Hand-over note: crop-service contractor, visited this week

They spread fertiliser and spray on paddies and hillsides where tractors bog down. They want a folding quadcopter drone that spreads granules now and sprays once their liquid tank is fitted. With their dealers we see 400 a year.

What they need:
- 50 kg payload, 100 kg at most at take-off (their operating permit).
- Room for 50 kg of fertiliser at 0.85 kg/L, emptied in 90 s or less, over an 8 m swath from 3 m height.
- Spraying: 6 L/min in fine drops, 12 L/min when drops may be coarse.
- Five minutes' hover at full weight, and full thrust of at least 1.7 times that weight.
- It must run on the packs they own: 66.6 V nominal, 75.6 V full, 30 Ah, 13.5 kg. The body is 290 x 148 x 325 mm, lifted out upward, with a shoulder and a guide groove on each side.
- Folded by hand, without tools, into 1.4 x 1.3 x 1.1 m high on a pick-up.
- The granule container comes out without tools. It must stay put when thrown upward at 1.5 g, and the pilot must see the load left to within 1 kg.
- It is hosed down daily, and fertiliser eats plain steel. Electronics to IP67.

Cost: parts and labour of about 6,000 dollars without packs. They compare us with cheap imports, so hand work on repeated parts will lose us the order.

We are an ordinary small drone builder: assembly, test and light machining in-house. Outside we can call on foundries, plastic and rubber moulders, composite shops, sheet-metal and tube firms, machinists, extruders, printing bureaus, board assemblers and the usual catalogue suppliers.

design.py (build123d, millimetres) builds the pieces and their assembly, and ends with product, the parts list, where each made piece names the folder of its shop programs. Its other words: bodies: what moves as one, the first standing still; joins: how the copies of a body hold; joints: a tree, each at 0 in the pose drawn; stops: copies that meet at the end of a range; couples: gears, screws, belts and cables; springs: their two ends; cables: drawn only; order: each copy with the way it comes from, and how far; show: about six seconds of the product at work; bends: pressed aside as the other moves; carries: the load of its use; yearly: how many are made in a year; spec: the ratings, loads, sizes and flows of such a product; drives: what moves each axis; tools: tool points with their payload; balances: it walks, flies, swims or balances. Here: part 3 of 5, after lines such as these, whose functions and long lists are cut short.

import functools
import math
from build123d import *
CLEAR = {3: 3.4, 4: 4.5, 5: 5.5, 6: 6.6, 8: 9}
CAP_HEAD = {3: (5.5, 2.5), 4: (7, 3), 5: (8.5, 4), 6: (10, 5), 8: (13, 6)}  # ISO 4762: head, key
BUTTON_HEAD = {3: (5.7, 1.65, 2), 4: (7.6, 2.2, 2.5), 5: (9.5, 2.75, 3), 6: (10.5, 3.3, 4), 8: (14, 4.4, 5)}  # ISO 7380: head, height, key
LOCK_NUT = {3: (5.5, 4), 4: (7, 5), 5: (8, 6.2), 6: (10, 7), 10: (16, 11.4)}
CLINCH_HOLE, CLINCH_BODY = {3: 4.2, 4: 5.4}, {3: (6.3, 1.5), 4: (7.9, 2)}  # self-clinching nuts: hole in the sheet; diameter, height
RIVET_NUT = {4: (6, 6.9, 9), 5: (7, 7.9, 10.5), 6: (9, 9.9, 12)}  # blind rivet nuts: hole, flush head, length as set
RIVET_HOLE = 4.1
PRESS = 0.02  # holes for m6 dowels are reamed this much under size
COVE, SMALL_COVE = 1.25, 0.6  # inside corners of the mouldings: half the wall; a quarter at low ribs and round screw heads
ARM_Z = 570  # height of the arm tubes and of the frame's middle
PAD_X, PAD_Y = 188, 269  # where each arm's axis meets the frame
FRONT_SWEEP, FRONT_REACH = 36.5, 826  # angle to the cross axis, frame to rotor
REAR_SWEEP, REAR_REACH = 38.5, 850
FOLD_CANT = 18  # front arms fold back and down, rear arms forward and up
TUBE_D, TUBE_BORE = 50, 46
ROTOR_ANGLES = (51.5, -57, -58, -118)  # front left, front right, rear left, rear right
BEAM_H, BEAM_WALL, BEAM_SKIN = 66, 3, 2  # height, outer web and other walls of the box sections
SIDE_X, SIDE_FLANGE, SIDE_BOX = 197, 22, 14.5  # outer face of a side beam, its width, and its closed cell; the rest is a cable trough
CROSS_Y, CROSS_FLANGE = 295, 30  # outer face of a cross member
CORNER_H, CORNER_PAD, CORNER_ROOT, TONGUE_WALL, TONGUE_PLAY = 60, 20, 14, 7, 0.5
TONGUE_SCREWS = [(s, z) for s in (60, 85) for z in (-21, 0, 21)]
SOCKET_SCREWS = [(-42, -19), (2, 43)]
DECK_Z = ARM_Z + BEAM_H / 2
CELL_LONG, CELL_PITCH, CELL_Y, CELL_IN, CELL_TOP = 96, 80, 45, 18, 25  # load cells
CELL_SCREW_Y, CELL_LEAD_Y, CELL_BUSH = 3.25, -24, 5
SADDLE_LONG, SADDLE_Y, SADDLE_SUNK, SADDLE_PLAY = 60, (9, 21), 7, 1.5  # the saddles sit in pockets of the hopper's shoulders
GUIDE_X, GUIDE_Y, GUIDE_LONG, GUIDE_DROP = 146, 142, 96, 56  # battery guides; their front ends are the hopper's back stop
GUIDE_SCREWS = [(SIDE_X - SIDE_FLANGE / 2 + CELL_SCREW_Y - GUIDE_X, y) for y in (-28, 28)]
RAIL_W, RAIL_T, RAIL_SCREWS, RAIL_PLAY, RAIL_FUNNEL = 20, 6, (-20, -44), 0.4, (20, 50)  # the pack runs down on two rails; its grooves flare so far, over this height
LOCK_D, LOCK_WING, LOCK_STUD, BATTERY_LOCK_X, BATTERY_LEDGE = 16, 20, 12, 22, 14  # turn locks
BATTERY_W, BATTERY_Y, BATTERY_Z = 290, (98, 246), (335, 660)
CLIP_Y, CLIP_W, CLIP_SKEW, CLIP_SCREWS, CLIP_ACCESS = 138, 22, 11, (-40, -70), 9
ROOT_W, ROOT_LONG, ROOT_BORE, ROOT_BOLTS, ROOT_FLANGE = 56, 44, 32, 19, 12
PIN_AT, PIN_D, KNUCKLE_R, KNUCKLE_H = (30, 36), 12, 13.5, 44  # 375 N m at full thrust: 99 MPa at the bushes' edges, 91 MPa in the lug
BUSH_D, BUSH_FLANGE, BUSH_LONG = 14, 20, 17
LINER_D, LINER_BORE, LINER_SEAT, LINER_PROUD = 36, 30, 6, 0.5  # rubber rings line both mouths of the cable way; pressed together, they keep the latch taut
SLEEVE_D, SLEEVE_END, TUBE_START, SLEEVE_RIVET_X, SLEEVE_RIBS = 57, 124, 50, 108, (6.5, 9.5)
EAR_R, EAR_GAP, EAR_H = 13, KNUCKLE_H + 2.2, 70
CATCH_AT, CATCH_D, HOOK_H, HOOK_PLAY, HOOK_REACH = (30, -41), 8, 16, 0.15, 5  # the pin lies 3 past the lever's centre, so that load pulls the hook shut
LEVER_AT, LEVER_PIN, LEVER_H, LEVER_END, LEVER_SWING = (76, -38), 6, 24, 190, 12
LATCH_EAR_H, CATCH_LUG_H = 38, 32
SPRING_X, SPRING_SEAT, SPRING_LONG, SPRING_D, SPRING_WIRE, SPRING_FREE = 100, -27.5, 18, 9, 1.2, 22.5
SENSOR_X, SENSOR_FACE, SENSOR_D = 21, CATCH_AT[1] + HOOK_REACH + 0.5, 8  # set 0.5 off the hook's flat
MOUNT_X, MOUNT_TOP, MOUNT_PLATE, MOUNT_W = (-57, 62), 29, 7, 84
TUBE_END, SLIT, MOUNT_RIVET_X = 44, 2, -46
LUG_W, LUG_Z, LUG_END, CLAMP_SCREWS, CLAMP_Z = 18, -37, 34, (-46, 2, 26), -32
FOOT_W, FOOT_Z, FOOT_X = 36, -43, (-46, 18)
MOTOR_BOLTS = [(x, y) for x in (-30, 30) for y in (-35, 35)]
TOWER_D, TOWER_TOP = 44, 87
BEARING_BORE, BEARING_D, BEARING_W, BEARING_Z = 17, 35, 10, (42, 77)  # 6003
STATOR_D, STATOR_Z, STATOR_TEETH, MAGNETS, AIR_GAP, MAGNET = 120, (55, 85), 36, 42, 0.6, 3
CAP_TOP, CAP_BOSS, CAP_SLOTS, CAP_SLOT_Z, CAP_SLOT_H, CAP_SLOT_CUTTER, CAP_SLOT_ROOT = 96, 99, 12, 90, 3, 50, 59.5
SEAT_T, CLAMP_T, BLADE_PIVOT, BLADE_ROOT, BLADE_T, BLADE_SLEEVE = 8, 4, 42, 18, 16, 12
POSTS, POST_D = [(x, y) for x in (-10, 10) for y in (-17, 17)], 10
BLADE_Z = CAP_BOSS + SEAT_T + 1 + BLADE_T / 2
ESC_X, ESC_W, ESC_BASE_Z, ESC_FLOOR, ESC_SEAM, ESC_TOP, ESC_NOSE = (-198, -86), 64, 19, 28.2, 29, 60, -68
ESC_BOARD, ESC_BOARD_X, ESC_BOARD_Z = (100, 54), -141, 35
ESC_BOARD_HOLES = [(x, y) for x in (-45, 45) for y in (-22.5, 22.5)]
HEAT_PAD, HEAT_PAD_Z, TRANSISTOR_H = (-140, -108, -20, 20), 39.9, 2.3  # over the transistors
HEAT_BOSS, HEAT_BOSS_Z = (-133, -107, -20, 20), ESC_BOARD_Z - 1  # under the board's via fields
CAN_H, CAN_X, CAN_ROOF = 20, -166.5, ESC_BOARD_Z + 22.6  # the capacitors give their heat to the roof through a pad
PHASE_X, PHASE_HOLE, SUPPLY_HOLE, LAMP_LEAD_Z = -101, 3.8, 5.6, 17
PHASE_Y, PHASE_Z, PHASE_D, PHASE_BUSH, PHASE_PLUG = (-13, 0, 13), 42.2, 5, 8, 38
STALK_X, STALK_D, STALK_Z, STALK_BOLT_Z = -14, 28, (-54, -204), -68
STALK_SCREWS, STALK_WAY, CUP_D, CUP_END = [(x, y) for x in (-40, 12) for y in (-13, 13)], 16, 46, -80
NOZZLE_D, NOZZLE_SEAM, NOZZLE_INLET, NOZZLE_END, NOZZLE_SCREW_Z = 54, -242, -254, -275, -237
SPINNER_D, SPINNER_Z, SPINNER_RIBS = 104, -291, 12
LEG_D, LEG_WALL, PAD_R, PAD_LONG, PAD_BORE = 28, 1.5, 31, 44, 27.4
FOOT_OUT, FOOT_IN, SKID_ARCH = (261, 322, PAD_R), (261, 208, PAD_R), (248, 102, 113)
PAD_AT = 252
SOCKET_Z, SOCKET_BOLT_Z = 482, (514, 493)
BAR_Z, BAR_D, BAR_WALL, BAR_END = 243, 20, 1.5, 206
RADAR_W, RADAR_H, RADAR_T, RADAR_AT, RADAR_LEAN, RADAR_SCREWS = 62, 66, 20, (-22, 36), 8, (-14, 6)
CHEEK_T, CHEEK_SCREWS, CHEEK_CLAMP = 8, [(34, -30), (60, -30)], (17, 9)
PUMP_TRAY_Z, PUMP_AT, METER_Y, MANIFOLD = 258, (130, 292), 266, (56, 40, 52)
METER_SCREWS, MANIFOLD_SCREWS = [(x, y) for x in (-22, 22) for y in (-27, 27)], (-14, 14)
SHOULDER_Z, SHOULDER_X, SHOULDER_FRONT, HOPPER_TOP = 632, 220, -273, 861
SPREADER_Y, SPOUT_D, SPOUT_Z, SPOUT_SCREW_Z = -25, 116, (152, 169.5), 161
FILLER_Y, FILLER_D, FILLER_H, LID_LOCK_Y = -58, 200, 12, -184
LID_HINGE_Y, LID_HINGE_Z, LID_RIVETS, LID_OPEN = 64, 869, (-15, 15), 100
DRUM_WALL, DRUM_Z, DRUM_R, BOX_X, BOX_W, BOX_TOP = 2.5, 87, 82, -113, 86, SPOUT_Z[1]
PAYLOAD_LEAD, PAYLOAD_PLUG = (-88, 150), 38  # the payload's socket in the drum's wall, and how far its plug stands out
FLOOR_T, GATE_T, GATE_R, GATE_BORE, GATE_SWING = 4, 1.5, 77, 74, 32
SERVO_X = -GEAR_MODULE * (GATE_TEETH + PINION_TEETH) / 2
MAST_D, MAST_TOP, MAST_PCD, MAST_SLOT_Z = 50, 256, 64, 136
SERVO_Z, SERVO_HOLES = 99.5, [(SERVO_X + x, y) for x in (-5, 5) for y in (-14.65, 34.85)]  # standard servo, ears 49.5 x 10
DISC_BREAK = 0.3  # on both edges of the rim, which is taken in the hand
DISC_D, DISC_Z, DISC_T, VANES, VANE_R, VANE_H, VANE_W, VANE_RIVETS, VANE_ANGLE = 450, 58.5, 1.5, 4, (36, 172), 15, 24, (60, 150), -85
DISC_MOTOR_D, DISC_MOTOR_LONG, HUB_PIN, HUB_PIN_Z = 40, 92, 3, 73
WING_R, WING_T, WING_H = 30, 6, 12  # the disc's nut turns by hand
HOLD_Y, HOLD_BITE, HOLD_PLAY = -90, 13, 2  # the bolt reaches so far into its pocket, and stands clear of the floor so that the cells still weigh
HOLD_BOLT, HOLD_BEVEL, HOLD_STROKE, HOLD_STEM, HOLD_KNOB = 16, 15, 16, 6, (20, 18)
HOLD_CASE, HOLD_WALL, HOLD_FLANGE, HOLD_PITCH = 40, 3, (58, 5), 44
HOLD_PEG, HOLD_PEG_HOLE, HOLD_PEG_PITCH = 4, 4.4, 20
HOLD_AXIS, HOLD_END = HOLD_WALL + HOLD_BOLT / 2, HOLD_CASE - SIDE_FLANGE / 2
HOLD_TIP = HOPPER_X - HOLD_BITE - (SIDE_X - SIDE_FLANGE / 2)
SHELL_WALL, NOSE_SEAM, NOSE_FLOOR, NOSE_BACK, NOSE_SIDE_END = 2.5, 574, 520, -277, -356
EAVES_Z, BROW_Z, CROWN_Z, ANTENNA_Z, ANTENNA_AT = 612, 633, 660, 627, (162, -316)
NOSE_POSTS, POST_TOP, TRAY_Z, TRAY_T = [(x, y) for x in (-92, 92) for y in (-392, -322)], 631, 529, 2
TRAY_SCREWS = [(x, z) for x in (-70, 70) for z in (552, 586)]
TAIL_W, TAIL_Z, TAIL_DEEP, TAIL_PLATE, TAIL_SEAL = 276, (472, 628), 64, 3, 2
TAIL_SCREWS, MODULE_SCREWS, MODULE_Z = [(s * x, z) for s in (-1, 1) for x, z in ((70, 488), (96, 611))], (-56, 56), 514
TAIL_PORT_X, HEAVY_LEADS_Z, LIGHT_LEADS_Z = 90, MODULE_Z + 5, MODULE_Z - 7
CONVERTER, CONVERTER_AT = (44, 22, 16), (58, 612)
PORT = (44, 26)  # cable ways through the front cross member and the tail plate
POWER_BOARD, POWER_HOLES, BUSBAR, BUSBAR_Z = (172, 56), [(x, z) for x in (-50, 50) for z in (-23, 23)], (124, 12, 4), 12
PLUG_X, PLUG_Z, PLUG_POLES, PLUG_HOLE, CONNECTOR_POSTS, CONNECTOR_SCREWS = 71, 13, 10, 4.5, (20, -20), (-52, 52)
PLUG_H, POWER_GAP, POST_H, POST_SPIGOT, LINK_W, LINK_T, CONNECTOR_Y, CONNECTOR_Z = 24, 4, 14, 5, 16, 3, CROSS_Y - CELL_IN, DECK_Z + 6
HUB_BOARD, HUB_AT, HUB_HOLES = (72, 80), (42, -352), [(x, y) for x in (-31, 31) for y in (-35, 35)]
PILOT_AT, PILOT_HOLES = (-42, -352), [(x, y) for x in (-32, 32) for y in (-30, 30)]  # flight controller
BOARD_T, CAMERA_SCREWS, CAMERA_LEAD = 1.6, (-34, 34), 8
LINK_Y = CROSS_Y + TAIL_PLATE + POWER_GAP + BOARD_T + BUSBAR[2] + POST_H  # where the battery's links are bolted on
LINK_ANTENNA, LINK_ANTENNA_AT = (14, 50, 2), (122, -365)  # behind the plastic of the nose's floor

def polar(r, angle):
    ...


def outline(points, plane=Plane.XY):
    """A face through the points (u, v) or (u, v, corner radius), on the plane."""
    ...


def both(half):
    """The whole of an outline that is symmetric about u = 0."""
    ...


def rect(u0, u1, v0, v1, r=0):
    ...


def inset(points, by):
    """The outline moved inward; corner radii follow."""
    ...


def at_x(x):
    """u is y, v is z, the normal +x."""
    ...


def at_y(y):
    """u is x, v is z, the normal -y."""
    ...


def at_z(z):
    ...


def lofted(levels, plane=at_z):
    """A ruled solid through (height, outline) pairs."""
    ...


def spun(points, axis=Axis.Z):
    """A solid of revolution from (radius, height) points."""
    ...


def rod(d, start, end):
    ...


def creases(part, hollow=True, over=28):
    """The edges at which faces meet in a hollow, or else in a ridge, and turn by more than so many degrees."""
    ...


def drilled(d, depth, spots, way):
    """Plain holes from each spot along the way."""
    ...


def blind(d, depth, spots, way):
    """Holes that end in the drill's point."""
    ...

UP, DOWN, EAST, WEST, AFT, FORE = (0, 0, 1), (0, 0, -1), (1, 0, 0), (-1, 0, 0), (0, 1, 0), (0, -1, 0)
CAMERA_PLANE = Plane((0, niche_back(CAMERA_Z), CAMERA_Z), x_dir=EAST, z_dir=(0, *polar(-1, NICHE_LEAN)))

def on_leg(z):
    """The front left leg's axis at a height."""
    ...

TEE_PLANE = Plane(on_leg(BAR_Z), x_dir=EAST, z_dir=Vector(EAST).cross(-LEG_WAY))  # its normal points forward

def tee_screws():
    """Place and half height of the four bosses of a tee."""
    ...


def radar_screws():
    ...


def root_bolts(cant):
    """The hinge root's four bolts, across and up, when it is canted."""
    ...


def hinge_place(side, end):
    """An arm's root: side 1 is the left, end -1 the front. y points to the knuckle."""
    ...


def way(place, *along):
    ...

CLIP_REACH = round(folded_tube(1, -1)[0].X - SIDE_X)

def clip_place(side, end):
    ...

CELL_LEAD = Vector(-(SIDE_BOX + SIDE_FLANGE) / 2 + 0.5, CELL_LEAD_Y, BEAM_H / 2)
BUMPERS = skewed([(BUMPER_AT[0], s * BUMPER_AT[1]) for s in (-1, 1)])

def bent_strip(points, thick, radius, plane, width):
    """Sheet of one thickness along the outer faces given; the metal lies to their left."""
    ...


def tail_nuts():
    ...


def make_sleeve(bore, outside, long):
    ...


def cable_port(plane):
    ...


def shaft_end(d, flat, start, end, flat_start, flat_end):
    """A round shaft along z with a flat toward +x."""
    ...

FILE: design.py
def make_disc_hub():
    top = DISC_Z + DISC_T
    with BuildPart() as hub:
        add(spun([(0, 44), (4, 44), (5, 45), (5, top), (28, top), (28, top + 4), (10, top + 4), (10, 80), (0, 80)]))  # M10 stud
        drilled(8, 14, [(0, 0, 80)], DOWN)
        drilled(5, 10, [(0, 0, HUB_PIN_Z)], EAST)
        drilled(HUB_PIN, 20, [(0, -10, HUB_PIN_Z)], AFT)
        drilled(4 - PRESS, 4, [(20, 0, top)], UP)
    return hub.part


def disc_nut_profile():
    rim, wing, end = DISC_Z - 3, DISC_Z - WING_H, DISC_Z - 14
    return [(5, DISC_Z), (35, DISC_Z), (35, rim), (WING_R, rim), (WING_R, wing + 2), (WING_R - 2, wing), (9, wing), (7, end), (5, end)]


def make_disc_nut():
    with BuildSketch(at_z(DISC_Z - 3)) as finger_room:
        Circle(WING_R + 2)
        with BuildSketch(mode=Mode.SUBTRACT) as wings:
            Circle(9.5)
            Rectangle(2 * WING_R + 8, WING_T)
            fillet(wings.vertices().sort_by_distance((0, 0))[:4], 5.5)
    with BuildPart() as nut:
        add(spun(disc_nut_profile()))
        extrude(finger_room.sketch, -WING_H, mode=Mode.SUBTRACT)
        blind(10.5, 2.5, [(0, 0, DISC_Z)], DOWN)  # clears the run-out of the stud's thread
    return nut.part


def make_spreader_disc(blank=False):
    with BuildPart() as disc:
        add(rod(DISC_D, (0, 0, 0), (0, 0, DISC_T)))
        if not blank:
            chamfer(disc.edges().filter_by(GeomType.CIRCLE), DISC_BREAK)
        drilled(10.2, DISC_T, [(0, 0, 0)], UP)
        drilled(4.2, DISC_T, [(20, 0, 0)], UP)
        drilled(4.1, DISC_T, [(*polar(r, 360 * k / VANES), 0) for k in range(VANES) for r in VANE_RIVETS], UP)
    return disc.part


def make_vane():
    half = VANE_W / 2
    with BuildPart() as vane:
        add(bent_strip([(-half, VANE_H), (-half, 0), (half, 0), (half, VANE_H)], 1, 1, at_x(VANE_R[0]), VANE_R[1] - VANE_R[0]))
        drilled(4.1, 1, [(r, 0, 0) for r in VANE_RIVETS], UP)
    return vane.part


def lid_room():
    r, top = FILLER_D / 2 + 2, FILLER_H + 2
    return spun([(0, 2), (r, 2), (r - 0.3, top, 1), (0, top)])


def make_lid():
    r, top, reach = FILLER_D / 2 + 4.5, FILLER_H + 4.5, LID_HINGE_Y - FILLER_Y - 5
    with BuildPart() as gussets:  # beside the hinge
        extrude(outline(rect(-34.5, 34.5, r - 9, reach - 2), at_z(2)), SHELL_WALL)
        for s in (1, -1):
            add(lofted([(4, rect(s * 31, s * 33.4, r - 7, reach - 3)), (top - 3, rect(s * 31.2, s * 33.2, r - 7, r - 5))]))
        fillet(creases(gussets.part), SMALL_COVE)
    with BuildPart() as lid:
        add(spun([(0, 2), (r, 2), (r - 0.3, top, 3), (0, top)]))
        extrude(outline(rect(-35, 35, -reach, reach, 3), at_z(2)), SHELL_WALL)  # hinge tab and finger tab
        fillet(creases(lid.part), COVE)
        add(gussets.part)
        add(lid_room(), mode=Mode.SUBTRACT)
        drilled(4.1, SHELL_WALL, [(x, reach - 6, 2) for x in LID_RIVETS], UP)
    return lid.part


def make_lid_gasket():
    return make_sleeve(FILLER_D - 14, FILLER_D + 2, 3)  # squeezed to 2


# ================================================================ bought parts
def hex_key(flats, z, depth):
    with BuildSketch(at_z(z)) as key:
        RegularPolygon(flats / 2, 6, major_radius=False)
    return Solid.extrude(key.sketch.face(), (0, 0, depth))


@functools.cache
def make_cap_screw(size, long):
    head, key = CAP_HEAD[size]
    with BuildPart() as screw:
        add(spun([(0, -long), (size / 2 - 0.4, -long), (size / 2, 0.4 - long), (size / 2, 0), (head / 2, 0), (head / 2, size - 0.4), (head / 2 - 0.4, size), (0, size)]))
        add(hex_key(key, size, -0.55 * size), mode=Mode.SUBTRACT)
    return screw.part


@functools.cache
def make_button_screw(size, long):
    head, high, key = BUTTON_HEAD[size]
    with BuildPart() as screw:
        add(spun([(0, -long), (size / 2 - 0.4, -long), (size / 2, 0.4 - long), (size / 2, 0), (head / 2, 0), (head / 2, 0.2 * high), (0.38 * head, 0.7 * high),
            (0.23 * head, high), (0, high)]))
        add(hex_key(key, high, -0.6 * high), mode=Mode.SUBTRACT)
    return screw.part


def make_tapping_screw(d, long):
    with BuildPart() as screw:
        add(spun([(0, -long), (0.1 * d, -long), (d / 2, 0.8 * d - long), (d / 2, 0), (0.95 * d, 0), (0.95 * d, 0.48 * d), (0.62 * d, 0.83 * d), (0, 0.83 * d)]))
        for x, y in ((d, 0.25 * d), (0.25 * d, d)):
            with Locations((0, 0, 0.83 * d)):
                Box(x, y, 0.8 * d, mode=Mode.SUBTRACT)
    return screw.part


def make_set_screw(size, long):
    with BuildPart() as screw:
        add(rod(size, (0, 0, 0), (0, 0, -long)))
        add(hex_key(size / 2, 0, -size / 2), mode=Mode.SUBTRACT)
    return screw.part


def make_hexagon(flats, high, thread, depth=None):
    """A nut, or with a depth a standoff that is tapped at both ends."""
    with BuildPart() as nut:
        add(hex_key(flats, 0, high))
        drilled(thread, depth or high, [(0, 0, 0)], UP)
        drilled(thread, depth or high, [(0, 0, high)], DOWN)
    return nut.part


@functools.cache
def make_lock_nut(size):
    flats, high = LOCK_NUT[size]
    with BuildPart() as nut:
        add(hex_key(flats, 0, 0.68 * high))
        add(rod(0.92 * flats, (0, 0, 0), (0, 0, high)))
        drilled(size, high, [(0, 0, 0)], UP)
    return nut.part


@functools.cache
def make_clinch_nut(size):
    d, high = CLINCH_BODY[size]
    with BuildPart() as nut:
        add(spun([(size / 2, -0.9), (CLINCH_HOLE[size] / 2, -0.9), (CLINCH_HOLE[size] / 2, 0), (d / 2, 0), (d / 2, high), (size / 2, high)]))
    return nut.part

def make_rivet_nut(size, grip):
    (hole, head, long), r = RIVET_NUT[size], RIVET_NUT[size][0] / 2
    with BuildPart() as nut:  # as set: its flush head on z = 0, its collar behind the wall, its thread in the far half
        add(spun([(0.6 * size, 0), (head / 2, 0), (r, r - head / 2), (r, -grip), (1.33 * r, -grip), (1.33 * r, -grip - 1.2), (r, -grip - 1.2), (r, -long),
                  (size / 2, -long), (size / 2, -long / 2), (0.6 * size, -long / 2)]))
    return nut.part


def make_lock_post(high):
    with BuildPart() as post:  # stands on z = 0, its M6 stud below
        add(spun([(0, -LOCK_STUD), (3, -LOCK_STUD), (3, 0), (LOCK_D / 2, 0), (LOCK_D / 2, high), (3, high), (3, high + 4.05), (4.5, high + 4.05),
            (4.5, high + 6), (0, high + 6)]))
    return post.part


def make_lock_wing(high):
    r = LOCK_D / 2
    with BuildPart() as wing:  # its nose points to -x, with a ramp under each edge
        add(rod(LOCK_D, (0, 0, high), (0, 0, high + 4)))
        extrude(outline(both([(1.5, high), (r - 0.5, high + 3.2), (r - 0.5, high + 4)]), at_x(1 - LOCK_WING)), LOCK_WING - 1)
        extrude(outline([(1 - LOCK_WING, high), (5 - LOCK_WING, high), (1 - LOCK_WING, high + 3.2)], at_y(r)), LOCK_D, mode=Mode.SUBTRACT)
        extrude(outline(rect(1 - LOCK_WING, -5.5, -1.5, 1.5, 1), at_z(high + 4)), 8)
        drilled(6.1, 4, [(0, 0, high)], UP)
    return wing.part


def make_o_ring():
    with BuildPart() as ring:
        Torus(11, 1)
    return ring.part


def make_port_edging():
    plan = rect(-PORT[0] / 2, PORT[0] / 2, -PORT[1] / 2, PORT[1] / 2, 8)
    with BuildPart() as edging:
        extrude(outline(inset(plan, -0.1)), -6)
        extrude(outline(inset(plan, -2)), 1)
        extrude(outline(inset(plan, 0.9), at_z(1)), -7, mode=Mode.SUBTRACT)
    return edging.part


def make_payload_socket():
    with BuildPart() as socket:  # its flange lies outside the drum's wall on z = 0, its M12 stud passes inside
        add(spun([(0, -10), (5.9, -10), (5.9, 0), (9, 0), (9, 3), (7, 3), (7, 12), (0, 12)]))
    return socket.part


def make_payload_plug():
    with BuildPart() as plug:  # parted by hand before the hopper is lifted out
        add(spun([(7, 3), (9.5, 3), (9.5, 22), (6, 26), (6, PAYLOAD_PLUG), (0, PAYLOAD_PLUG), (0, 12), (7, 12)]))
    return plug.part


def make_mast_sleeve():
    with BuildPart() as sleeve:  # keeps granules out of the mast's slot; the motor leads pass its slit
        add(spun(rect(MAST_D / 2 - 0.55, MAST_D / 2 + 1.8, MAST_SLOT_Z - 16, MAST_SLOT_Z + 16)))
        extrude(outline(rect(-3.4, 3.4, MAST_SLOT_Z - 7.7, MAST_SLOT_Z - 2.7, 1.5), at_x(0)), -30, mode=Mode.SUBTRACT)
    return sleeve.part


def make_hinge_liner():
    outer, inner = LINER_D / 2 - 0.03, LINER_BORE / 2
    with BuildPart() as liner:
        add(spun([(inner, -LINER_SEAT, 0.8), (outer, -LINER_SEAT), (outer, LINER_PROUD), (inner, LINER_PROUD, 1.5)]))
    return liner.part


def make_phase_socket():
    axis = PHASE_Z - ESC_BOARD_Z - BOARD_T
    with BuildPart() as socket:  # stands on the board, its mouth toward the motor
        extrude(outline(rect(-3.5, 3.5, 0, axis + 3.5, 1), at_x(-4)), 8)
        add(rod(PHASE_HOLE - 0.1, (0, 0, 0), (0, 0, -BOARD_T)))
        drilled(PHASE_D - 0.04, 8, [(-4, 0, axis)], EAST)
    return socket.part


def make_disc_motor_shaft():
    with BuildPart() as shaft:
        add(shaft_end(8, 7, -7, 20, 5, 20))
        drilled(HUB_PIN, 10, [(0, -5, DRUM_Z - HUB_PIN_Z)], AFT)
    return shaft.part


def make_pin(d, long):
    with BuildPart() as pin:
        add(spun([(0, 0), (d / 2 - 0.3, 0), (d / 2, 0.6), (d / 2, long - 0.6), (d / 2 - 0.3, long), (0, long)]))
    return pin.part


def make_spring_pin(d, long):
    with BuildPart() as pin:
        add(make_pin(d, long))
        drilled(0.6 * d, long, [(0, 0, 0)], UP)
    return pin.part


def make_blind_rivet(grip):
    with BuildPart() as rivet:
        add(spun([(0, 1.7), (2.6, 1.4), (4.2, 0.6), (4.2, 0), (2, 0), (2, -grip), (2.9, -grip - 0.1), (2.9, -grip - 1.6), (2.1, -grip - 4), (0, -grip - 4)]))
    return rivet.part


def make_hinge_pin():
    with BuildPart() as pin:  # ISO 7379 shoulder screw
        add(spun([(0, 8), (8.5, 8), (9, 7.5), (9, 0), (PIN_D / 2 - 0.02, 0), (PIN_D / 2 - 0.02, -EAR_H), (5, -EAR_H), (5, -EAR_H - 15.2), (4.2, -EAR_H - 16),
            (0, -EAR_H - 16)]))
        add(hex_key(6, 8, -5), mode=Mode.SUBTRACT)
    return pin.part


def make_latch_sensor():
    with BuildPart() as sensor:
        add(rod(SENSOR_D, (0, 0, 0), (0, 0, -16)))
    return sensor.part


def make_hinge_bush():
    with BuildPart() as bush:
        add(spun([(PIN_D / 2, 1), (BUSH_FLANGE / 2, 1), (BUSH_FLANGE / 2, 0), (BUSH_D / 2, 0), (BUSH_D / 2, 1.6 - BUSH_LONG), (BUSH_D / 2 - 0.2, 1 - BUSH_LONG),
            (PIN_D / 2, 1 - BUSH_LONG)]))
    return bush.part


def make_arm_tube(reach, atomiser):
    with BuildPart() as tube:
        add(spun(rect(TUBE_BORE / 2, TUBE_D / 2, TUBE_START - reach, TUBE_END), Axis.X))
        extrude(cable_port(at_z(0)), 30, mode=Mode.SUBTRACT)
        drilled(RIVET_HOLE, 60, [(MOUNT_RIVET_X, -30, 0)], AFT)
        for cant in (FOLD_CANT, -FOLD_CANT):  # one pair for each side of the aircraft
            drilled(RIVET_HOLE, 60, [(SLEEVE_RIVET_X - reach, *polar(-30, 90 + cant))], (0, *polar(1, 90 + cant)))
        if atomiser:
            drilled(STALK_WAY, 30, [(STALK_X, 0, 0)], DOWN)
    return tube.part


def make_stator():
    (low, high), r = STATOR_Z, STATOR_D / 2
    with BuildPart() as stator:
        with BuildSketch(at_z(low)):
            Circle(46)
            Circle(41, mode=Mode.SUBTRACT)
            Circle(TOWER_D / 2 + 3)
            with PolarLocations(33, 6):
                Rectangle(18, 4)
            with PolarLocations(0, STATOR_TEETH):
                add(outline([(45, -2), (r - 1.6, -2), (r - 1.6, -4), (r - 0.15, -4), (r - 0.15, 4), (r - 1.6, 4), (r - 1.6, 2), (45, 2)]))
            Circle(TOWER_D / 2 + 0.02, mode=Mode.SUBTRACT)
        extrude(amount=high - low)
    return stator.part


def make_windings():
    low, high = STATOR_Z
    with BuildPart() as coil:
        extrude(outline(rect(-3.8, 3.8, low - 3, high + 3, 2.5), at_x(46.5)), 11.5)
        extrude(outline(rect(-2, 2, low, high), at_x(46.5)), 11.5, mode=Mode.SUBTRACT)
    with BuildPart() as windings:
        with PolarLocations(0, STATOR_TEETH):
            add(coil.part)
        add(spun(rect(47.5, 51, low - 5, low - 2.5)))  # star point and phase rings
    return windings.part


def make_magnet_ring():
    (low, high), inner = STATOR_Z, STATOR_D / 2 + AIR_GAP
    with BuildPart() as ring:
        with BuildSketch(at_z(low)):
            Circle(inner + MAGNET)
            Circle(inner, mode=Mode.SUBTRACT)
            with PolarLocations(inner, MAGNETS):
                Rectangle(4.4, 1.2, mode=Mode.SUBTRACT)
        extrude(amount=high - low)
    return ring.part


def make_can_motor(d, long, boss, bore, holes, deep):
    """Case of a motor or gear motor: its face on z = 0, four tapped M3 holes round the shaft."""
    with BuildPart() as case:
        add(spun([(0, -long), (d / 2 - 1, -long), (d / 2, 1 - long), (d / 2, -0.4 * long - 0.5), (d / 2 - 0.4, -0.4 * long), (d / 2, -0.4 * long + 0.5),
            (d / 2, 0), (boss[0] / 2, 0), (boss[0] / 2, boss[1]), (0, boss[1])]))
        drilled(bore + 0.1, deep + boss[1], [(0, 0, boss[1])], DOWN)
        drilled(3, deep, [(*polar(holes / 2, 45 + 90 * k), 0) for k in range(4)], DOWN)
    return case.part


def make_nozzle_shaft():
    end = NOZZLE_SEAM - SPINNER_Z + 2
    with BuildPart() as shaft:
        add(shaft_end(6, 5.5, -6, end, end - 10, end))
        drilled(3, 8, [(0, 0, end)], DOWN)
    return shaft.part


def make_hose_elbow():
    with BuildPart() as elbow:
        add([rod(10, (0, 0, -7), (0, 0, 0)), hex_key(13, 0, 5), rod(12, (0, 0, 5), (0, 0, 18)), rod(14, (-7, 0, 12.5), (24, 0, 12.5))])
        drilled(6, 20, [(0, 0, -7)], UP)
        drilled(8.2, 27, [(24, 0, 12.5)], WEST)
    return elbow.part


def make_servo_case():
    with BuildPart() as case:  # standard servo, 40.4 x 20
        extrude(outline(rect(-30.3, 10.1, -10, 10, 1), at_z(-26.7)), 36.7)
        extrude(outline(rect(-37.35, 17.15, -10, 10, 1.6)), 2.5)
        add(rod(13, (0, 0, 10), (0, 0, 11.6)))
        drilled(4.4, 2.5, [(x, y, 0) for x in (-34.85, 14.65) for y in (-5, 5)], UP)
        drilled(6, 4, [(0, 0, 11.6)], DOWN)
    return case.part


def make_servo_output():
    face = SERVO_Z - (DRUM_Z - FLOOR_T - 0.25)
    with BuildPart() as output:  # spline with its round aluminium horn
        add([rod(5.9, (0, 0, 7.6), (0, 0, 13)), rod(20, (0, 0, face - 4.5), (0, 0, face))])
        drilled(3, 4.5, [(s * 7, 0, face) for s in (1, -1)], DOWN)
    return output.part


def make_unit(size, ears=(), hole=4.5, ear=3.2, fins=0):
    """A sealed electronic unit standing on z = 0, with screw ears."""
    long, wide, high = size
    with BuildPart() as unit:
        extrude(outline(rect(-long / 2, long / 2, -wide / 2, wide / 2, 3)), high)
        for x, y in ears:
            extrude(outline(rect(min(x - 4.5, 0), max(x + 4.5, 0), y - 4.5, y + 4.5, 3)), ear)
        if ears:
            drilled(hole, ear, [(x, y, 0) for x, y in ears], UP)
        for k in range(fins):
            x = (k - (fins - 1) / 2) * 6
            extrude(outline(rect(x - 1.6, x + 1.6, -wide, wide), at_z(high)), -5, mode=Mode.SUBTRACT)
    return unit.part


def make_radar():
    with BuildPart() as radar:  # looks toward -y
        extrude(outline(rect(-RADAR_W / 2, RADAR_W / 2, -RADAR_H / 2, RADAR_H / 2, 5), at_y(RADAR_T / 2)), RADAR_T - 3)
        extrude(outline(rect(4 - RADAR_W / 2, RADAR_W / 2 - 4, 2 - RADAR_H / 2, RADAR_H / 2 - 2, 8), at_y(3 - RADAR_T / 2)), 3)
        for s in (1, -1):
            drilled(4, 8, [(s * RADAR_W / 2, 0, v) for v in RADAR_SCREWS], (-s, 0, 0))
            add([rod(4, (s * (RADAR_W / 2 - 3.6), 3 - RADAR_T / 2, v), (s * (RADAR_W / 2 - 3.6), 1 - RADAR_T / 2, v)) for v in (3.6 - RADAR_H / 2, RADAR_H / 2 - 3.6)])  # heads of the radome's screws
    return radar.part


def make_terrain_radar():
    with BuildPart() as radar:
        extrude(outline(rect(-RADAR_W / 2, RADAR_W / 2, 2, 74, 5), at_z(-40)), 18)
        for s in (1, -1):
            drilled(4, 8, [(s * RADAR_W / 2, u, v) for u, v in CHEEK_SCREWS], (-s, 0, 0))
    return radar.part


def make_camera():
    with BuildPart() as camera:  # looks along +z
        extrude(outline(rect(-50, 50, -18, 18, 15)), 25)
        add(spun([(0, 25), (10, 25), (10, 31), (8, 31), (7, 29.5), (0, 30.5)]))
        drilled(16, 3, [(x, 0, 25) for x in CAMERA_SCREWS], DOWN)
        drilled(3, 7, [(x, 0, 0) for x in CAMERA_SCREWS], UP)
    return camera.part


def make_camera_lamp():
    with BuildPart() as lamp:
        add(spun([(0, 0), (8, 0), (8, 3), (5, 4.5), (0, 5)]))
    return lamp.part


def make_antenna():
    with BuildPart() as antenna:
        add(spun([(0, -10), (5.9, -10), (5.9, 0), (20, 0), (18, 45, 3), (0, 45)]))
    return antenna.part


def make_load_cell():
    half, high = CELL_LONG / 2, SHOULDER_Z + SADDLE_SUNK - DECK_Z
    with BuildPart() as saddle:
        extrude(outline(rect(-SADDLE_LONG / 2, SADDLE_LONG / 2, *SADDLE_Y, 3), at_z(CELL_TOP)), high - CELL_TOP)
        chamfer(saddle.edges().group_by(Axis.Z)[-1], 2)
    with BuildPart() as cell:
        extrude(outline(both([(half, 0), (half, 5), (half - 14, 5), (half - 24, CELL_TOP - 1)]), at_y(11)), 22)
        extrude(outline(rect(-10, 10, 0, SADDLE_Y[1] - 1, 4), at_z(8)), CELL_TOP - 8)
        add(saddle.part)
        drilled(CLEAR[4], 5, [(s * CELL_PITCH / 2, CELL_SCREW_Y, 0) for s in (1, -1)], UP)
    return cell.part


def make_hopper_catch_case():
    (long, thick), half, way_half, r = HOLD_FLANGE, SIDE_FLANGE / 2, HOLD_BOLT / 2 + 0.1, HOLD_PEG / 2
    with BuildPart() as case:  # stands on the middle of the beam, y outward; its spring and its rest notch are inside
        extrude(outline(rect(-long / 2, long / 2, -half, half, 4)), thick)
        extrude(outline([(-HOLD_AXIS, 0), (HOLD_AXIS, 0), (HOLD_AXIS, 2 * HOLD_AXIS, 2), (-HOLD_AXIS, 2 * HOLD_AXIS, 2)], at_y(HOLD_END)), HOLD_CASE)
        extrude(outline(rect(-way_half, way_half, HOLD_AXIS - way_half, HOLD_AXIS + way_half), at_y(HOLD_END - HOLD_WALL)), HOLD_CASE, mode=Mode.SUBTRACT)
        drilled(HOLD_STEM + 0.2, HOLD_WALL, [(0, HOLD_END, HOLD_AXIS)], FORE)
        drilled(CLEAR[4], thick, [(s * HOLD_PITCH / 2, CELL_SCREW_Y, 0) for s in (1, -1)], UP)
        add([spun([(0, 0), (r, 0), (r, 2), (r - 0.6, 3), (0, 3)], Axis((s * HOLD_PEG_PITCH / 2, CELL_SCREW_Y, 0), DOWN)) for s in (1, -1)])
    return case.part


def make_hopper_catch_bolt():
    (d, long), heel, top = HOLD_KNOB, HOLD_END - HOLD_WALL - HOLD_STROKE, HOLD_WALL + HOLD_BOLT
    with BuildPart() as bolt:  # the hopper pushes it back by its bevel; drawn back by the knob and turned, it stays back
        extrude(outline([(HOLD_TIP, HOLD_WALL), (heel, HOLD_WALL), (heel, top), (HOLD_TIP + HOLD_BEVEL, top), (HOLD_TIP, top - HOLD_BEVEL)], at_x(0)), HOLD_BOLT / 2, both=True)
        add(rod(HOLD_STEM, (0, heel, HOLD_AXIS), (0, HOLD_END, HOLD_AXIS)))
        add(spun([(0, 0), (0.3 * d, 0), (0.3 * d, 0.5 * long, 3), (d / 2, 0.7 * long, 1.5), (d / 2, long, 2), (0, long)], Axis((0, HOLD_END, HOLD_AXIS), AFT)))
    return bolt.part


def make_battery():
    half, (front, back), (low, high) = BATTERY_W / 2, BATTERY_Y, BATTERY_Z
    with BuildPart() as pack:
        extrude(outline(both([(half, front, 6), (half, back - 22, 6), (half - 22, back, 6)]), at_z(low)), high - low)
        chamfer(pack.edges().group_by(Axis.Z)[0], 4)
        extrude(outline(rect(-half - 28, half + 28, GUIDE_Y - 36, GUIDE_Y + GUIDE_LONG / 2, 4), at_z(DECK_Z + 4)), BATTERY_LEDGE)  # shoulders
        for s in (1, -1):
            notch = GUIDE_X + BATTERY_LOCK_X - LOCK_D / 2 - 1
            extrude(outline(rect(s * notch, s * (notch + 30), GUIDE_Y - LOCK_D / 2 - 2, GUIDE_Y + LOCK_D / 2 + 2, 8), at_z(DECK_Z + 4)), BATTERY_LEDGE, mode=Mode.SUBTRACT)  # passes the lock
        extrude(outline(rect(-66, 66, back - 10, CROSS_Y - 2, 6), at_z(DECK_Z + 12)), high - DECK_Z - 12)  # head with the socket
        extrude(outline(rect(-40, 40, CROSS_Y - 25, CROSS_Y - 11, 1), at_z(DECK_Z + 12)), 14, mode=Mode.SUBTRACT)
        extrude(outline(both([(70, high), (62, high + 34, 8)]), at_y(186)), 24)  # handle
        extrude(outline(both([(54, high), (50, high + 22, 4)]), at_y(186)), 24, mode=Mode.SUBTRACT)
        slot, (flare, funnel) = RAIL_W / 2 + RAIL_PLAY, RAIL_FUNNEL
        groove = [(GUIDE_Y + u, v) for u, v in both([(slot + flare, low), (slot, low + funnel), (slot, DECK_Z + 4)])]
        for x in (GUIDE_X - RAIL_T - RAIL_PLAY, -half):
            extrude(outline(groove, at_x(x)), half - GUIDE_X + RAIL_T + RAIL_PLAY, mode=Mode.SUBTRACT)
        for y in (178, 202):
            for s in (1, -1):
                extrude(outline(rect(s * (half - 2), s * half, y, y + 14), at_z(low)), 180, mode=Mode.SUBTRACT)
    return pack.part


def make_battery_connector():
    with BuildPart() as connector:
        extrude(outline(rect(-58, 58, -11, 11, 5)), 4)
        extrude(outline(rect(-45, 45, -11, 11, 4)), 12)
        for k in range(10):
            extrude(outline(rect(k * 8 - 37, k * 8 - 35, -6, 6), at_z(12)), 12)  # contact blades
        axis, end = CONNECTOR_Z - DECK_Z, LINK_Y - CONNECTOR_Y
        add([rod(d, (x, 0, axis), (x, long, axis)) for x in CONNECTOR_POSTS for d, long in ((11.6, end - 2), (11, end))])  # terminals, sleeved up to their faces
        drilled(6, 12, [(x, end, axis) for x in CONNECTOR_POSTS], FORE)
        drilled(CLEAR[4], 4, [(x, 0, 0) for x in CONNECTOR_SCREWS], UP)
    return connector.part


def make_thermal_pad():
    with BuildPart() as pad:  # squeezed to 1
        extrude(outline(rect(-13, 13, -20, 20, 3)), 1.25)
    return pad.part


def make_phase_bush():
    with BuildPart() as bush:
        add(spun([(PHASE_D / 2 - 0.2, -22), (PHASE_BUSH / 2 - 0.4, -22), (PHASE_BUSH / 2 + 0.35, -20), (PHASE_BUSH / 2 + 0.35, 0), (5.2, 0), (5.2, 1.5, 0.6),
            (PHASE_D / 2 + 0.3, 1.5), (PHASE_D / 2 - 0.2, 0.5)]))
    return bush.part


def make_cell_bush():
    r, under = CELL_BUSH / 2, -BEAM_SKIN - 1.2
    with BuildPart() as bush:  # keeps a load cell's lead off the beam's lip
        add(spun([(1.55, under), (r - 0.2, under), (r + 0.2, -BEAM_SKIN - 0.2), (r + 0.2, 0), (r + 1.2, 0), (r + 1.2, 1.5, 0.6), (1.55, 1.5)]))
    return bush.part


def make_hose_bush():
    r, end = STALK_WAY / 2, -TUBE_BORE / 2 + 2
    with BuildPart() as bush:  # lines the way through the mount's foot and the tube's wall
        add(spun([(r - 1, FOOT_Z), (r + 0.1, FOOT_Z), (r + 0.1, -TUBE_D / 2 - 2), (r - 0.1, -TUBE_D / 2), (r - 0.1, end), (r - 1, end)]))
    return bush.part


def make_arm_plug():
    with BuildPart() as plug:  # keyed by its two cut corners
        extrude(outline(both([(6, -11), (6, 8), (3, 11)])), PLUG_H)
    return plug.part


def make_pump_body():
    with BuildPart() as pump:  # inlet toward -z, outlet toward +y; the swivel that aims the outlet is not drawn
        add(spun([(0, -14), (10, -14), (10, 0), (17, 0), (17, 8), (28, 10), (28, 28), (24, 30), (24, 66), (21, 70), (0, 70)]))
        add(rod(12, (19, 0, 19), (19, 42, 19)))
        add(spun([(0, -14), (7.5, -14), (7.5, 13), (24, 13), (24, 25), (3.05, 25), (3.05, 50), (0, 50)]), mode=Mode.SUBTRACT)
        drilled(8.2, 42, [(19, 0, 19)], AFT)
    return pump.part


def make_pump_impeller():
    with BuildPart() as impeller:
        add([rod(6, (0, 0, 17), (0, 0, 50)), rod(42, (0, 0, 22), (0, 0, 24))])
        with PolarLocations(0, 6):
            add(Solid.extrude(outline([(6, 0), (18, 8), (17.5, 10), (5.5, 2)], at_z(14.5)), (0, 0, 7.5)))
    return impeller.part


def make_tank_coupling():
    with BuildPart() as coupling:
        add([spun([(7, -11), (10, -11), (10, 0), (12, 0), (12, 12), (14, 12), (14, 26), (11, 26), (11, 30), (7, 30)]), hex_key(30, 0, 7)])
        drilled(14, 8, [(0, 0, 0)], UP)
    return coupling.part


def make_flow_meter():
    with BuildPart() as meter:
        extrude(outline(rect(-26, 26, -31, 31, 4)), 3)
        extrude(outline(rect(-26, 26, -21, 21, 4)), 30)
        add([rod(15, (x, -36, 16), (x, 36, 16)) for x in (-10, 10)])
        drilled(8.2, 72, [(x, -36, 16) for x in (-10, 10)], AFT)
        drilled(CLEAR[3], 3, [(x, y, 0) for x, y in METER_SCREWS], UP)
    return meter.part


def make_hinge_leaf(moving):
    deck, tab = HOPPER_TOP - LID_HINGE_Z, HOPPER_TOP + 2 + SHELL_WALL - LID_HINGE_Z
    with BuildPart() as leaf:  # friction hinge about x
        if moving:
            extrude(outline(rect(-30, 30, -16.5, -4.4), at_z(tab)), 2)
            extrude(outline(rect(-9.8, 9.8, -5, 0), at_z(tab)), 2)
            add(rod(8, (-9.8, 0, 0), (9.8, 0, 0)))
            drilled(4.05, 20, [(-10, 0, 0)], EAST)
            drilled(4.1, 2, [(x, -11, tab) for x in LID_RIVETS], UP)
        else:
            extrude(outline(rect(-30, 30, 0, 17.5), at_z(deck)), 2)
            stop = [(Vector(-r, tab + 2).rotate(Axis.Z, -LID_OPEN)) for r in (6, 11)]
            for x in (-30, 24):
                extrude(outline([(0, deck), (8, deck), (8, stop[1].Y), (stop[1].X, stop[1].Y), (stop[0].X, stop[0].Y), (1.5, 3), (0, 3)], at_x(x)), 6)
            add([rod(8, (-30, 0, 0), (-10, 0, 0)), rod(8, (10, 0, 0), (30, 0, 0)), rod(4, (-30, 0, 0), (30, 0, 0))])
            drilled(4.1, 2, [(x, 12, deck) for x in LID_RIVETS], UP)
    return leaf.part


# ================================================================ where the copies stand
def driven(place, at, into):
    """A screw, pin or nut whose bearing face lies at a point and whose shank points into the work."""
    return place * Plane(at, z_dir=-Vector(into)).location


def tip_place(side, end):
    sweep, reach = (FRONT_SWEEP, FRONT_REACH) if end < 0 else (REAR_SWEEP, REAR_REACH)
    return Pos(side * PAD_X, end * PAD_Y, ARM_Z) * Rot(0, 0, end * sweep if side > 0 else 180 - end * sweep) * Pos(reach, 0, 0)


CORNERS = [(1, -1), (-1, -1), (1, 1), (-1, 1)]
ARMS = ["front left", "front right", "rear left", "rear right"]
HANDS = [1, -1, -1, 1]  # neighbours turn against each other, so that their torques cancel
HERE = Pos(0, 0, 0)
ENDS = [HERE, Rot(0, 0, 180)]
HINGES = [hinge_place(*c) for c in CORNERS]
UPRIGHT = [h * Pos(*PIN_AT) * Rot(0 if way(h, *UP).Z > 0 else 180, 0, 0) for h in HINGES]
TIPS = [tip_place(*c) for c in CORNERS]
HUBS = [Pos(t.position) * Rot(0, 0, a) for t, a in zip(TIPS, ROTOR_ANGLES)]
PIVOTS = [h * Rot(0, 0, a) * Pos(BLADE_PIVOT, 0, BLADE_Z) for h in HUBS for a in (0, 180)]
STALKS = [t * Pos(STALK_X, 0, 0) for t in TIPS[2:]]
LAMPS = [t * Plane((MOUNT_X[1], 0, 0), z_dir=EAST).location for t in TIPS]
CLIPS = [clip_place(*c) for c in CORNERS]
LEFT_TEE = TEE_PLANE.location
RIGHT_TEE = Plane(Vector(-TEE_PLANE.origin.X, TEE_PLANE.origin.Y, BAR_Z), x_dir=WEST, z_dir=-TEE_PLANE.z_dir).location
TEES = [end * tee for end in ENDS for tee in (LEFT_TEE, RIGHT_TEE)]
BARS = [end * Pos(0, on_leg(BAR_Z).Y, BAR_Z) for end in ENDS]
CHEEKS = [bar * at_x(x).location for bar in BARS for x in (RADAR_W / 2, -RADAR_W / 2 - CHEEK_T)]
SPREADER = Pos(0, SPREADER_Y, 0)
DISC = SPREADER * Rot(0, 0, VANE_ANGLE)
SERVO = SPREADER * Plane((SERVO_X, 0, SERVO_Z), x_dir=FORE, z_dir=DOWN).location
GEAR_Z = DRUM_Z - FLOOR_T - 0.25
STIRRER = SPREADER * Pos(0, 0, MAST_TOP + 6)
PAYLOAD_PORT = driven(SPREADER, (PAYLOAD_LEAD[0], BOX_W / 2 - 0.8, PAYLOAD_LEAD[1]), FORE)
TAIL = Plane((0, CROSS_Y, 0), x_dir=WEST, z_dir=AFT).location
POWER = TAIL * Pos(0, ARM_Z, TAIL_PLATE + POWER_GAP)
BUSBARS = [POWER * Pos(0, s * BUSBAR_Z, BOARD_T) * Rot(0, 0, 90 - 90 * s) for s in (1, -1)]
POSTS_ON_BARS = [bar * Pos(CONNECTOR_POSTS[0], 0, BUSBAR[2]) for bar in BUSBARS]
LINKS = [TAIL * Pos(x, CONNECTOR_Z, LINK_Y - CROSS_Y) for x in CONNECTOR_POSTS]
CONNECTOR = Pos(0, CONNECTOR_Y, DECK_Z)
CELLS = [Pos(0, CELL_IN - CROSS_Y, DECK_Z)] + [Pos(s * (SIDE_X - SIDE_FLANGE / 2), CELL_Y, DECK_Z) * Rot(0, 0, -90 * s) for s in (1, -1)]
HOLDS = [Pos(s * (SIDE_X - SIDE_FLANGE / 2), HOLD_Y, DECK_Z) * Rot(0, 0, -90 * s) for s in (1, -1)]
GUIDES = [Pos(s * GUIDE_X, GUIDE_Y, DECK_Z) * Rot(0, 0, 90 - 90 * s) for s in (1, -1)]
BATTERY_LOCKS = [guide * Pos(BATTERY_LOCK_X, 0, 4) for guide in GUIDES]
LID_LOCK = Pos(0, LID_LOCK_Y, HOPPER_TOP) * Rot(0, 0, -90)
CAMERA = CAMERA_PLANE.location
DECK = TRAY_Z + TRAY_T
PUMPS = [Plane((s * MANIFOLD[0] / 2, *PUMP_AT), x_dir=(0, 0, -s), z_dir=(s, 0, 0)).location for s in (1, -1)]
COUPLING = driven(HERE, (0, PUMP_AT[0] + MANIFOLD[1] / 2, PUMP_AT[1]), FORE)
LID = Pos(0, FILLER_Y, HOPPER_TOP)
LID_HINGE = Pos(0, LID_HINGE_Y, LID_HINGE_Z)
SOCKET_PLACES = [end * Pos(s * PAD_X, -PAD_Y, ARM_Z) for s in (1, -1) for end in ENDS]
ELBOWS = [s * Plane((23.5, 0, NOZZLE_INLET), x_dir=UP, z_dir=EAST).location for s in STALKS]


def on_each(places, spots, into):
    return [driven(place, at, into) for place in places for at in spots]


def tee_bolts(bosses, face):
    return [driven(tee, (x, y, s * face * high), (0, 0, -s * face)) for tee, s in zip(TEES, (1, -1, 1, -1)) for (x, y), high in bosses]


PLACES = {
    "Front cross member": [Pos(0, -CROSS_Y, ARM_Z)],
    "Rear cross member": [Pos(0, CROSS_Y, ARM_Z) * Rot(0, 0, 180)],
    "Front corner": [Pos(PAD_X, -PAD_Y, ARM_Z), Pos(-PAD_X, -PAD_Y, ARM_Z) * Rot(0, 180, 0)],
    "Rear corner": [Pos(PAD_X, PAD_Y, ARM_Z) * Rot(180, 0, 0), Pos(-PAD_X, PAD_Y, ARM_Z) * Rot(0, 0, 180)],
    "Left side beam": [Pos(SIDE_X, 0, ARM_Z)],
    "Right side beam": [Pos(-SIDE_X, 0, ARM_Z)],
    "Front frame screw": on_each([HERE], [(side * (PAD_X - s), -CROSS_Y, ARM_Z + z) for side in (1, -1) for s, z in TONGUE_SCREWS], AFT),
    "Rear frame screw": on_each([TAIL], [(side * (PAD_X - s), ARM_Z + z, TAIL_PLATE) for side in (1, -1) for s, z in TONGUE_SCREWS], DOWN),
    "Side frame screw": on_each(ENDS, [(SIDE_X, end * (PAD_Y - s), ARM_Z + z) for end in (1, -1) for s, z in TONGUE_SCREWS], WEST),
    "Arm clip": CLIPS,
    "Clip bumper": [driven(c, (x, 1 - CLIP_W / 2, z), FORE) for c in CLIPS for x, z in BUMPERS],
    "Clip screw": on_each(CLIPS, [(-CLIP_REACH - BEAM_WALL, 0, z) for z in CLIP_SCREWS], EAST),
    "Battery guide": GUIDES,
    "Guide screw": on_each(GUIDES, [(x, y, 4) for x, y in GUIDE_SCREWS], DOWN),
    "Guide nut": on_each(GUIDES, [(x, y, 0) for x, y in GUIDE_SCREWS], DOWN),
    "Battery rail": [guide * at_x(-RAIL_T).location for guide in GUIDES],
    "Rail screw": on_each(GUIDES, [(3, 0, z) for z in RAIL_SCREWS], WEST),
    "Battery lock post": BATTERY_LOCKS,
    "Battery lock wing": BATTERY_LOCKS,
    "Battery lock nut": on_each(BATTERY_LOCKS, [(0, 0, -4)], UP),
    "Load cell": CELLS,
    "Cell screw": on_each(CELLS, [(s * CELL_PITCH / 2, CELL_SCREW_Y, 5) for s in (1, -1)], DOWN),
    "Cell nut": on_each(CELLS, [(s * CELL_PITCH / 2, CELL_SCREW_Y, 0) for s in (1, -1)], DOWN),
    "Cell bush": [Pos(s * (SIDE_X + CELL_LEAD.X), CELL_LEAD_Y, DECK_Z) for s in (1, -1)],
    "Hopper catch case": HOLDS,
    "Hopper catch bolt": HOLDS,
    "Hopper catch screw": on_each(HOLDS, [(s * HOLD_PITCH / 2, CELL_SCREW_Y, HOLD_FLANGE[1]) for s in (1, -1)], DOWN),
    "Hopper catch nut": on_each(HOLDS, [(s * HOLD_PITCH / 2, CELL_SCREW_Y, 0) for s in (1, -1)], DOWN),
    "Battery": [HERE],
    "Battery connector": [CONNECTOR],
    "Connector screw": on_each([CONNECTOR], [(x, 0, 4) for x in CONNECTOR_SCREWS], DOWN),
    "Connector nut": on_each([CONNECTOR], [(x, 0, 0) for x in CONNECTOR_SCREWS], DOWN),
    "Power board": [POWER],
    "Busbar": BUSBARS,
    "Terminal post": POSTS_ON_BARS,
    "Plus link": LINKS[:1],
    "Minus link": LINKS[1:],
    "Link screw": on_each(LINKS, [(0, 0, LINK_T)], DOWN) + on_each(POSTS_ON_BARS, [(0, 0, POST_H + LINK_T)], DOWN),
    "Arm plug": [POWER * Pos(x * PLUG_X, z * PLUG_Z, BOARD_T) for z in (1, -1) for x in (1, -1)],
    "Power board spacer": [POWER * Pos(x, z, -POWER_GAP) for x, z in POWER_HOLES],
    "Power board screw": on_each([POWER], [(x, z, BOARD_T) for x, z in POWER_HOLES], DOWN),
    "Avionics converter": [TAIL * Pos(-s * CONVERTER_AT[0], CONVERTER_AT[1], TAIL_PLATE) for s in (1, -1)],
    "Tail plate": [TAIL],
    "Tail plate nut": on_each([TAIL], [(x, z, 0) for x, z in tail_nuts()], UP),
    "Port edging": [at_y(-CROSS_Y - TRAY_T).location * Pos(0, ARM_Z), Pos(0, CROSS_FLANGE - CROSS_Y, ARM_Z) * Rot(-90, 0, 0),
        *[TAIL * Pos(s * TAIL_PORT_X, MODULE_Z, TAIL_PLATE) for s in (1, -1)]],
    "Tail gasket": [TAIL * Pos(0, 0, TAIL_PLATE)],
    "Tail cover": [TAIL * Pos(0, 0, TAIL_PLATE)],
    "Tail screw": on_each([TAIL], [(x, z, TAIL_PLATE + 3.2) for x, z in TAIL_SCREWS], DOWN),
    "Spray module": [TAIL * Pos(0, MODULE_Z, TAIL_PLATE)],
    "Module screw": on_each([TAIL], [(x, MODULE_Z, TAIL_PLATE + 3.2) for x in MODULE_SCREWS], DOWN),
    # nose
    "Avionics tray": [HERE],
    "Tray screw": on_each([HERE], [(x, -CROSS_Y - TRAY_T, z) for x, z in TRAY_SCREWS], AFT),
    "Tray nut": on_each([HERE], [(x, -CROSS_Y, z) for x, z in TRAY_SCREWS], AFT),
    "Flight controller": [Pos(*PILOT_AT, DECK + 4)],
    "Radio": [Pos(*PILOT_AT, DECK + 34)],
    "Hub board": [Pos(*HUB_AT, DECK + 4)],

    "Tray spacer": [Pos(at[0] + x, at[1] + y, DECK) for at, holes in ((HUB_AT, HUB_HOLES), (PILOT_AT, PILOT_HOLES)) for x, y in holes],
    "Avionics screw": [Pos(at[0] + x, at[1] + y, DECK + 4 + high) for at, holes, high in ((HUB_AT, HUB_HOLES, BOARD_T), (PILOT_AT, PILOT_HOLES, 2)) for x, y in holes],
    "Avionics nut": on_each([HERE], [(at[0] + x, at[1] + y, TRAY_Z) for at, holes in ((HUB_AT, HUB_HOLES), (PILOT_AT, PILOT_HOLES)) for x, y in holes], UP),
    "Nose top": [HERE],
    "Nose bottom": [HERE],
    "Nose post": [Pos(x, y, DECK) for x, y in NOSE_POSTS],
    "Nose screw": on_each([HERE], [(x, y, TRAY_Z - SHELL_WALL) for x, y in NOSE_POSTS], UP) + on_each([HERE], [(x, y, POST_TOP + SHELL_WALL) for x, y in NOSE_POSTS], DOWN),
    "Camera": [CAMERA],
    "Camera lamp": [CAMERA * Pos(x, 0, 22) for x in CAMERA_SCREWS],
    "Camera screw": on_each([CAMERA], [(x, 0, -SHELL_WALL) for x in CAMERA_SCREWS], UP),
    "Antenna": [Pos(s * ANTENNA_AT[0], ANTENNA_AT[1], ANTENNA_Z) for s in (1, -1)],
    "Antenna nut": [driven(HERE, (s * ANTENNA_AT[0], ANTENNA_AT[1], ANTENNA_Z - SHELL_WALL), UP) for s in (1, -1)],
    "Link antenna": [Pos(s * LINK_ANTENNA_AT[0], LINK_ANTENNA_AT[1], NOSE_FLOOR + SHELL_WALL) for s in (1, -1)],
    # landing gear
    "Skid": ENDS,
    "Foot pad": [driven(side, (FOOT_OUT[0], s * PAD_AT, PAD_R), FORE) for side in ENDS for s in (-1, 1)],
    "Leg socket A": SOCKET_PLACES[:2],
    "Leg socket B": SOCKET_PLACES[2:],
    "Leg bolt": [driven(end, (s * on_leg(z).X, -PAD_Y - 38, z), AFT) for end in ENDS for s in (1, -1) for z in SOCKET_BOLT_Z],
    "Socket screw": on_each(ENDS, [(s * (PAD_X + x), y - PAD_Y, ARM_Z - CORNER_H / 2 - 8) for s in (1, -1) for x, y in SOCKET_SCREWS], UP),
    "Crossbar": [end * Plane((0, TEE_PLANE.origin.Y, BAR_Z), x_dir=EAST, z_dir=TEE_PLANE.z_dir).location for end in ENDS],
    "Tee half A": TEES,
    "Tee half B": TEES,
    "Tee web screw": tee_bolts(tee_screws()[:2], 1),
    "Tee leg screw": tee_bolts(tee_screws()[2:3], 1),
    "Tee bar screw": tee_bolts(tee_screws()[3:], 1),
    "Tee nut": tee_bolts(tee_screws(), -1),
    "Radar cheek": CHEEKS,
    "Cheek clamp screw": on_each(CHEEKS, [(*CHEEK_CLAMP, CHEEK_T / 2)], FORE),
    "Cheek screw": [driven(bar, (s * (RADAR_W / 2 + CHEEK_T), u, v), (-s, 0, 0)) for bar in BARS for s in (1, -1) for u, v in radar_screws() + CHEEK_SCREWS],
    "Obstacle radar": [bar * Pos(0, *RADAR_AT) * Rot(-RADAR_LEAN, 0, 0) for bar in BARS],
    "Terrain radar": BARS[:1],
    "Pump tray": [HERE],
    "Pump tray nut": [driven(BARS[1], (s * (RADAR_W / 2 - TRAY_T), u, v), (s, 0, 0)) for s in (1, -1) for u, v in CHEEK_SCREWS],
    "Meter nut": on_each([HERE], [(x, METER_Y + y, PUMP_TRAY_Z - TRAY_T) for x, y in METER_SCREWS], UP),
    "Port ring": [port * Pos(0, 0, -0.85) for port in (*PUMPS, COUPLING)],
    "Manifold": [Pos(0, PUMP_AT[0], PUMP_TRAY_Z)],
    "Manifold screw": on_each([HERE], [(x, PUMP_AT[0], PUMP_TRAY_Z - TRAY_T) for x in MANIFOLD_SCREWS], UP),
    "Tank coupling": [COUPLING],
    "Pump body": PUMPS,
    "Pump impeller": PUMPS,
    "Flow meter": [Pos(0, METER_Y, PUMP_TRAY_Z)],
    "Meter screw": on_each([HERE], [(x, METER_Y + y, PUMP_TRAY_Z + 3) for x, y in METER_SCREWS], DOWN),
    # hinges
    "Hinge root": HINGES,
    "Root bolt": on_each(HINGES, [(ROOT_FLANGE, u, v) for u, v in root_bolts(0)], WEST),
    "Hinge bush": [driven(h, (*PIN_AT, s * KNUCKLE_H / 2), (0, 0, -s)) for h in HINGES for s in (1, -1)],
    "Root liner": on_each(HINGES, [(ROOT_LONG, 0, 0)], WEST),
    "Socket liner": on_each(HINGES, [(ROOT_LONG, 0, 0)], EAST),
    "Catch pin": [h * Pos(*CATCH_AT, -CATCH_LUG_H / 2) for h in HINGES],
    "Latch sensor": on_each(HINGES, [(SENSOR_X, SENSOR_FACE, 0)], AFT),
    "Sensor nut": on_each(HINGES, [(SENSOR_X, -ROOT_W / 2, 0)], AFT),
    "Hinge pin": [u * Pos(0, 0, EAR_H / 2) for u in UPRIGHT],
    "Hinge washer": on_each(UPRIGHT, [(0, 0, -EAR_H / 2)], UP),
    "Hinge nut": on_each(UPRIGHT, [(0, 0, -EAR_H / 2 - 2)], UP),
    "Arm socket": HINGES,
    "Sleeve rivet": [driven(h, (SLEEVE_RIVET_X, 0, s * SLEEVE_D / 2), (0, 0, -s)) for h in HINGES for s in (1, -1)],
    "Latch lever": HINGES,
    "Lever pin": [h * Pos(*LEVER_AT, -18) for h in HINGES],
    "Latch spring": on_each(HINGES, [(SPRING_X, SPRING_SEAT, 0)], AFT),
    "Front arm tube": TIPS[:2],
    "Rear arm tube": TIPS[2:],
    # arm tips
    "Motor mount": TIPS,
    "Mount screw": on_each(TIPS, [(x, -LUG_W / 2, CLAMP_Z) for x in CLAMP_SCREWS], AFT),
    "Mount rivet": [driven(t, (MOUNT_RIVET_X, s * SLEEVE_D / 2, 0), (0, -s, 0)) for t in TIPS for s in (1, -1)],
    "Motor base": TIPS,
    "Motor screw": on_each(TIPS, [(x, y, MOUNT_TOP - MOUNT_PLATE) for x, y in MOTOR_BOLTS], UP),
    "Stator": TIPS,
    "Windings": TIPS,
    "Bearing outer ring": [t * Pos(0, 0, z) for t in TIPS for z in BEARING_Z],
    "Bearing inner ring": [t * Pos(0, 0, z) for t in TIPS for z in BEARING_Z],
    "Bearing spacer": [h * Pos(0, 0, BEARING_Z[0] + BEARING_W) for h in HUBS],
    "Cap spacer": [h * Pos(0, 0, TOWER_TOP) for h in HUBS],
    "Motor shaft": HUBS,
    "Shaft retainer": [h * Pos(0, 0, BEARING_Z[0] - 3) for h in HUBS],
    "Retainer screw": on_each(HUBS, [(0, 0, BEARING_Z[0] - 3)], UP),
    "Rotor cap": HUBS,
    "Rotor yoke": HUBS,
    "Magnet ring": HUBS,
    "Blade seat": [h * Pos(0, 0, CAP_BOSS) for h in HUBS],
    "Blade clamp": [h * Pos(0, 0, BLADE_Z + BLADE_T / 2 + 1) for h in HUBS],
    "Hub post": [h * Pos(x, y, CAP_BOSS + SEAT_T) for h in HUBS for x, y in POSTS],
    "Hub screw": [h * Pos(x, y, BLADE_Z + BLADE_T / 2 + 1 + CLAMP_T) for h in HUBS for x, y in POSTS],
    "Blade sleeve": [p * Pos(0, 0, -BLADE_T / 2 - 1) for p in PIVOTS],
    "Lower blade washer": [p * Pos(0, 0, -BLADE_T / 2 - 1) for p in PIVOTS],
    "Upper blade washer": [p * Pos(0, 0, BLADE_T / 2) for p in PIVOTS],
    "Pivot screw": [p * Pos(0, 0, BLADE_T / 2 + 1 + CLAMP_T) for p in PIVOTS],
    "Blade CCW": PIVOTS[:2] + PIVOTS[6:],
    "Blade CW": PIVOTS[2:6],
    "Controller case": TIPS,
    "Thermal pad": [t * p for t in TIPS for p in (Pos(sum(HEAT_PAD[:2]) / 2, 0, HEAT_PAD_Z) * Rot(180, 0, 0), Pos(sum(HEAT_BOSS[:2]) / 2, 0, HEAT_BOSS_Z))],
    "Capacitor pad": [t * Pos(CAN_X, 0, CAN_ROOF) * Rot(180, 0, 0) for t in TIPS],
    "Phase bush": on_each(TIPS, [(ESC_NOSE, y, PHASE_Z) for y in PHASE_Y], WEST),
    "Phase socket": [t * Pos(PHASE_X, y, ESC_BOARD_Z + BOARD_T) for t in TIPS for y in PHASE_Y],
    "Phase plug": on_each(TIPS, [(PHASE_X - 3, y, PHASE_Z) for y in PHASE_Y], WEST),
    "Controller board": [t * Pos(ESC_BOARD_X, 0, ESC_BOARD_Z) for t in TIPS],
    "Board screw": on_each(TIPS, [(ESC_BOARD_X + x, y, ESC_BOARD_Z) for x, y in ESC_BOARD_HOLES], UP),
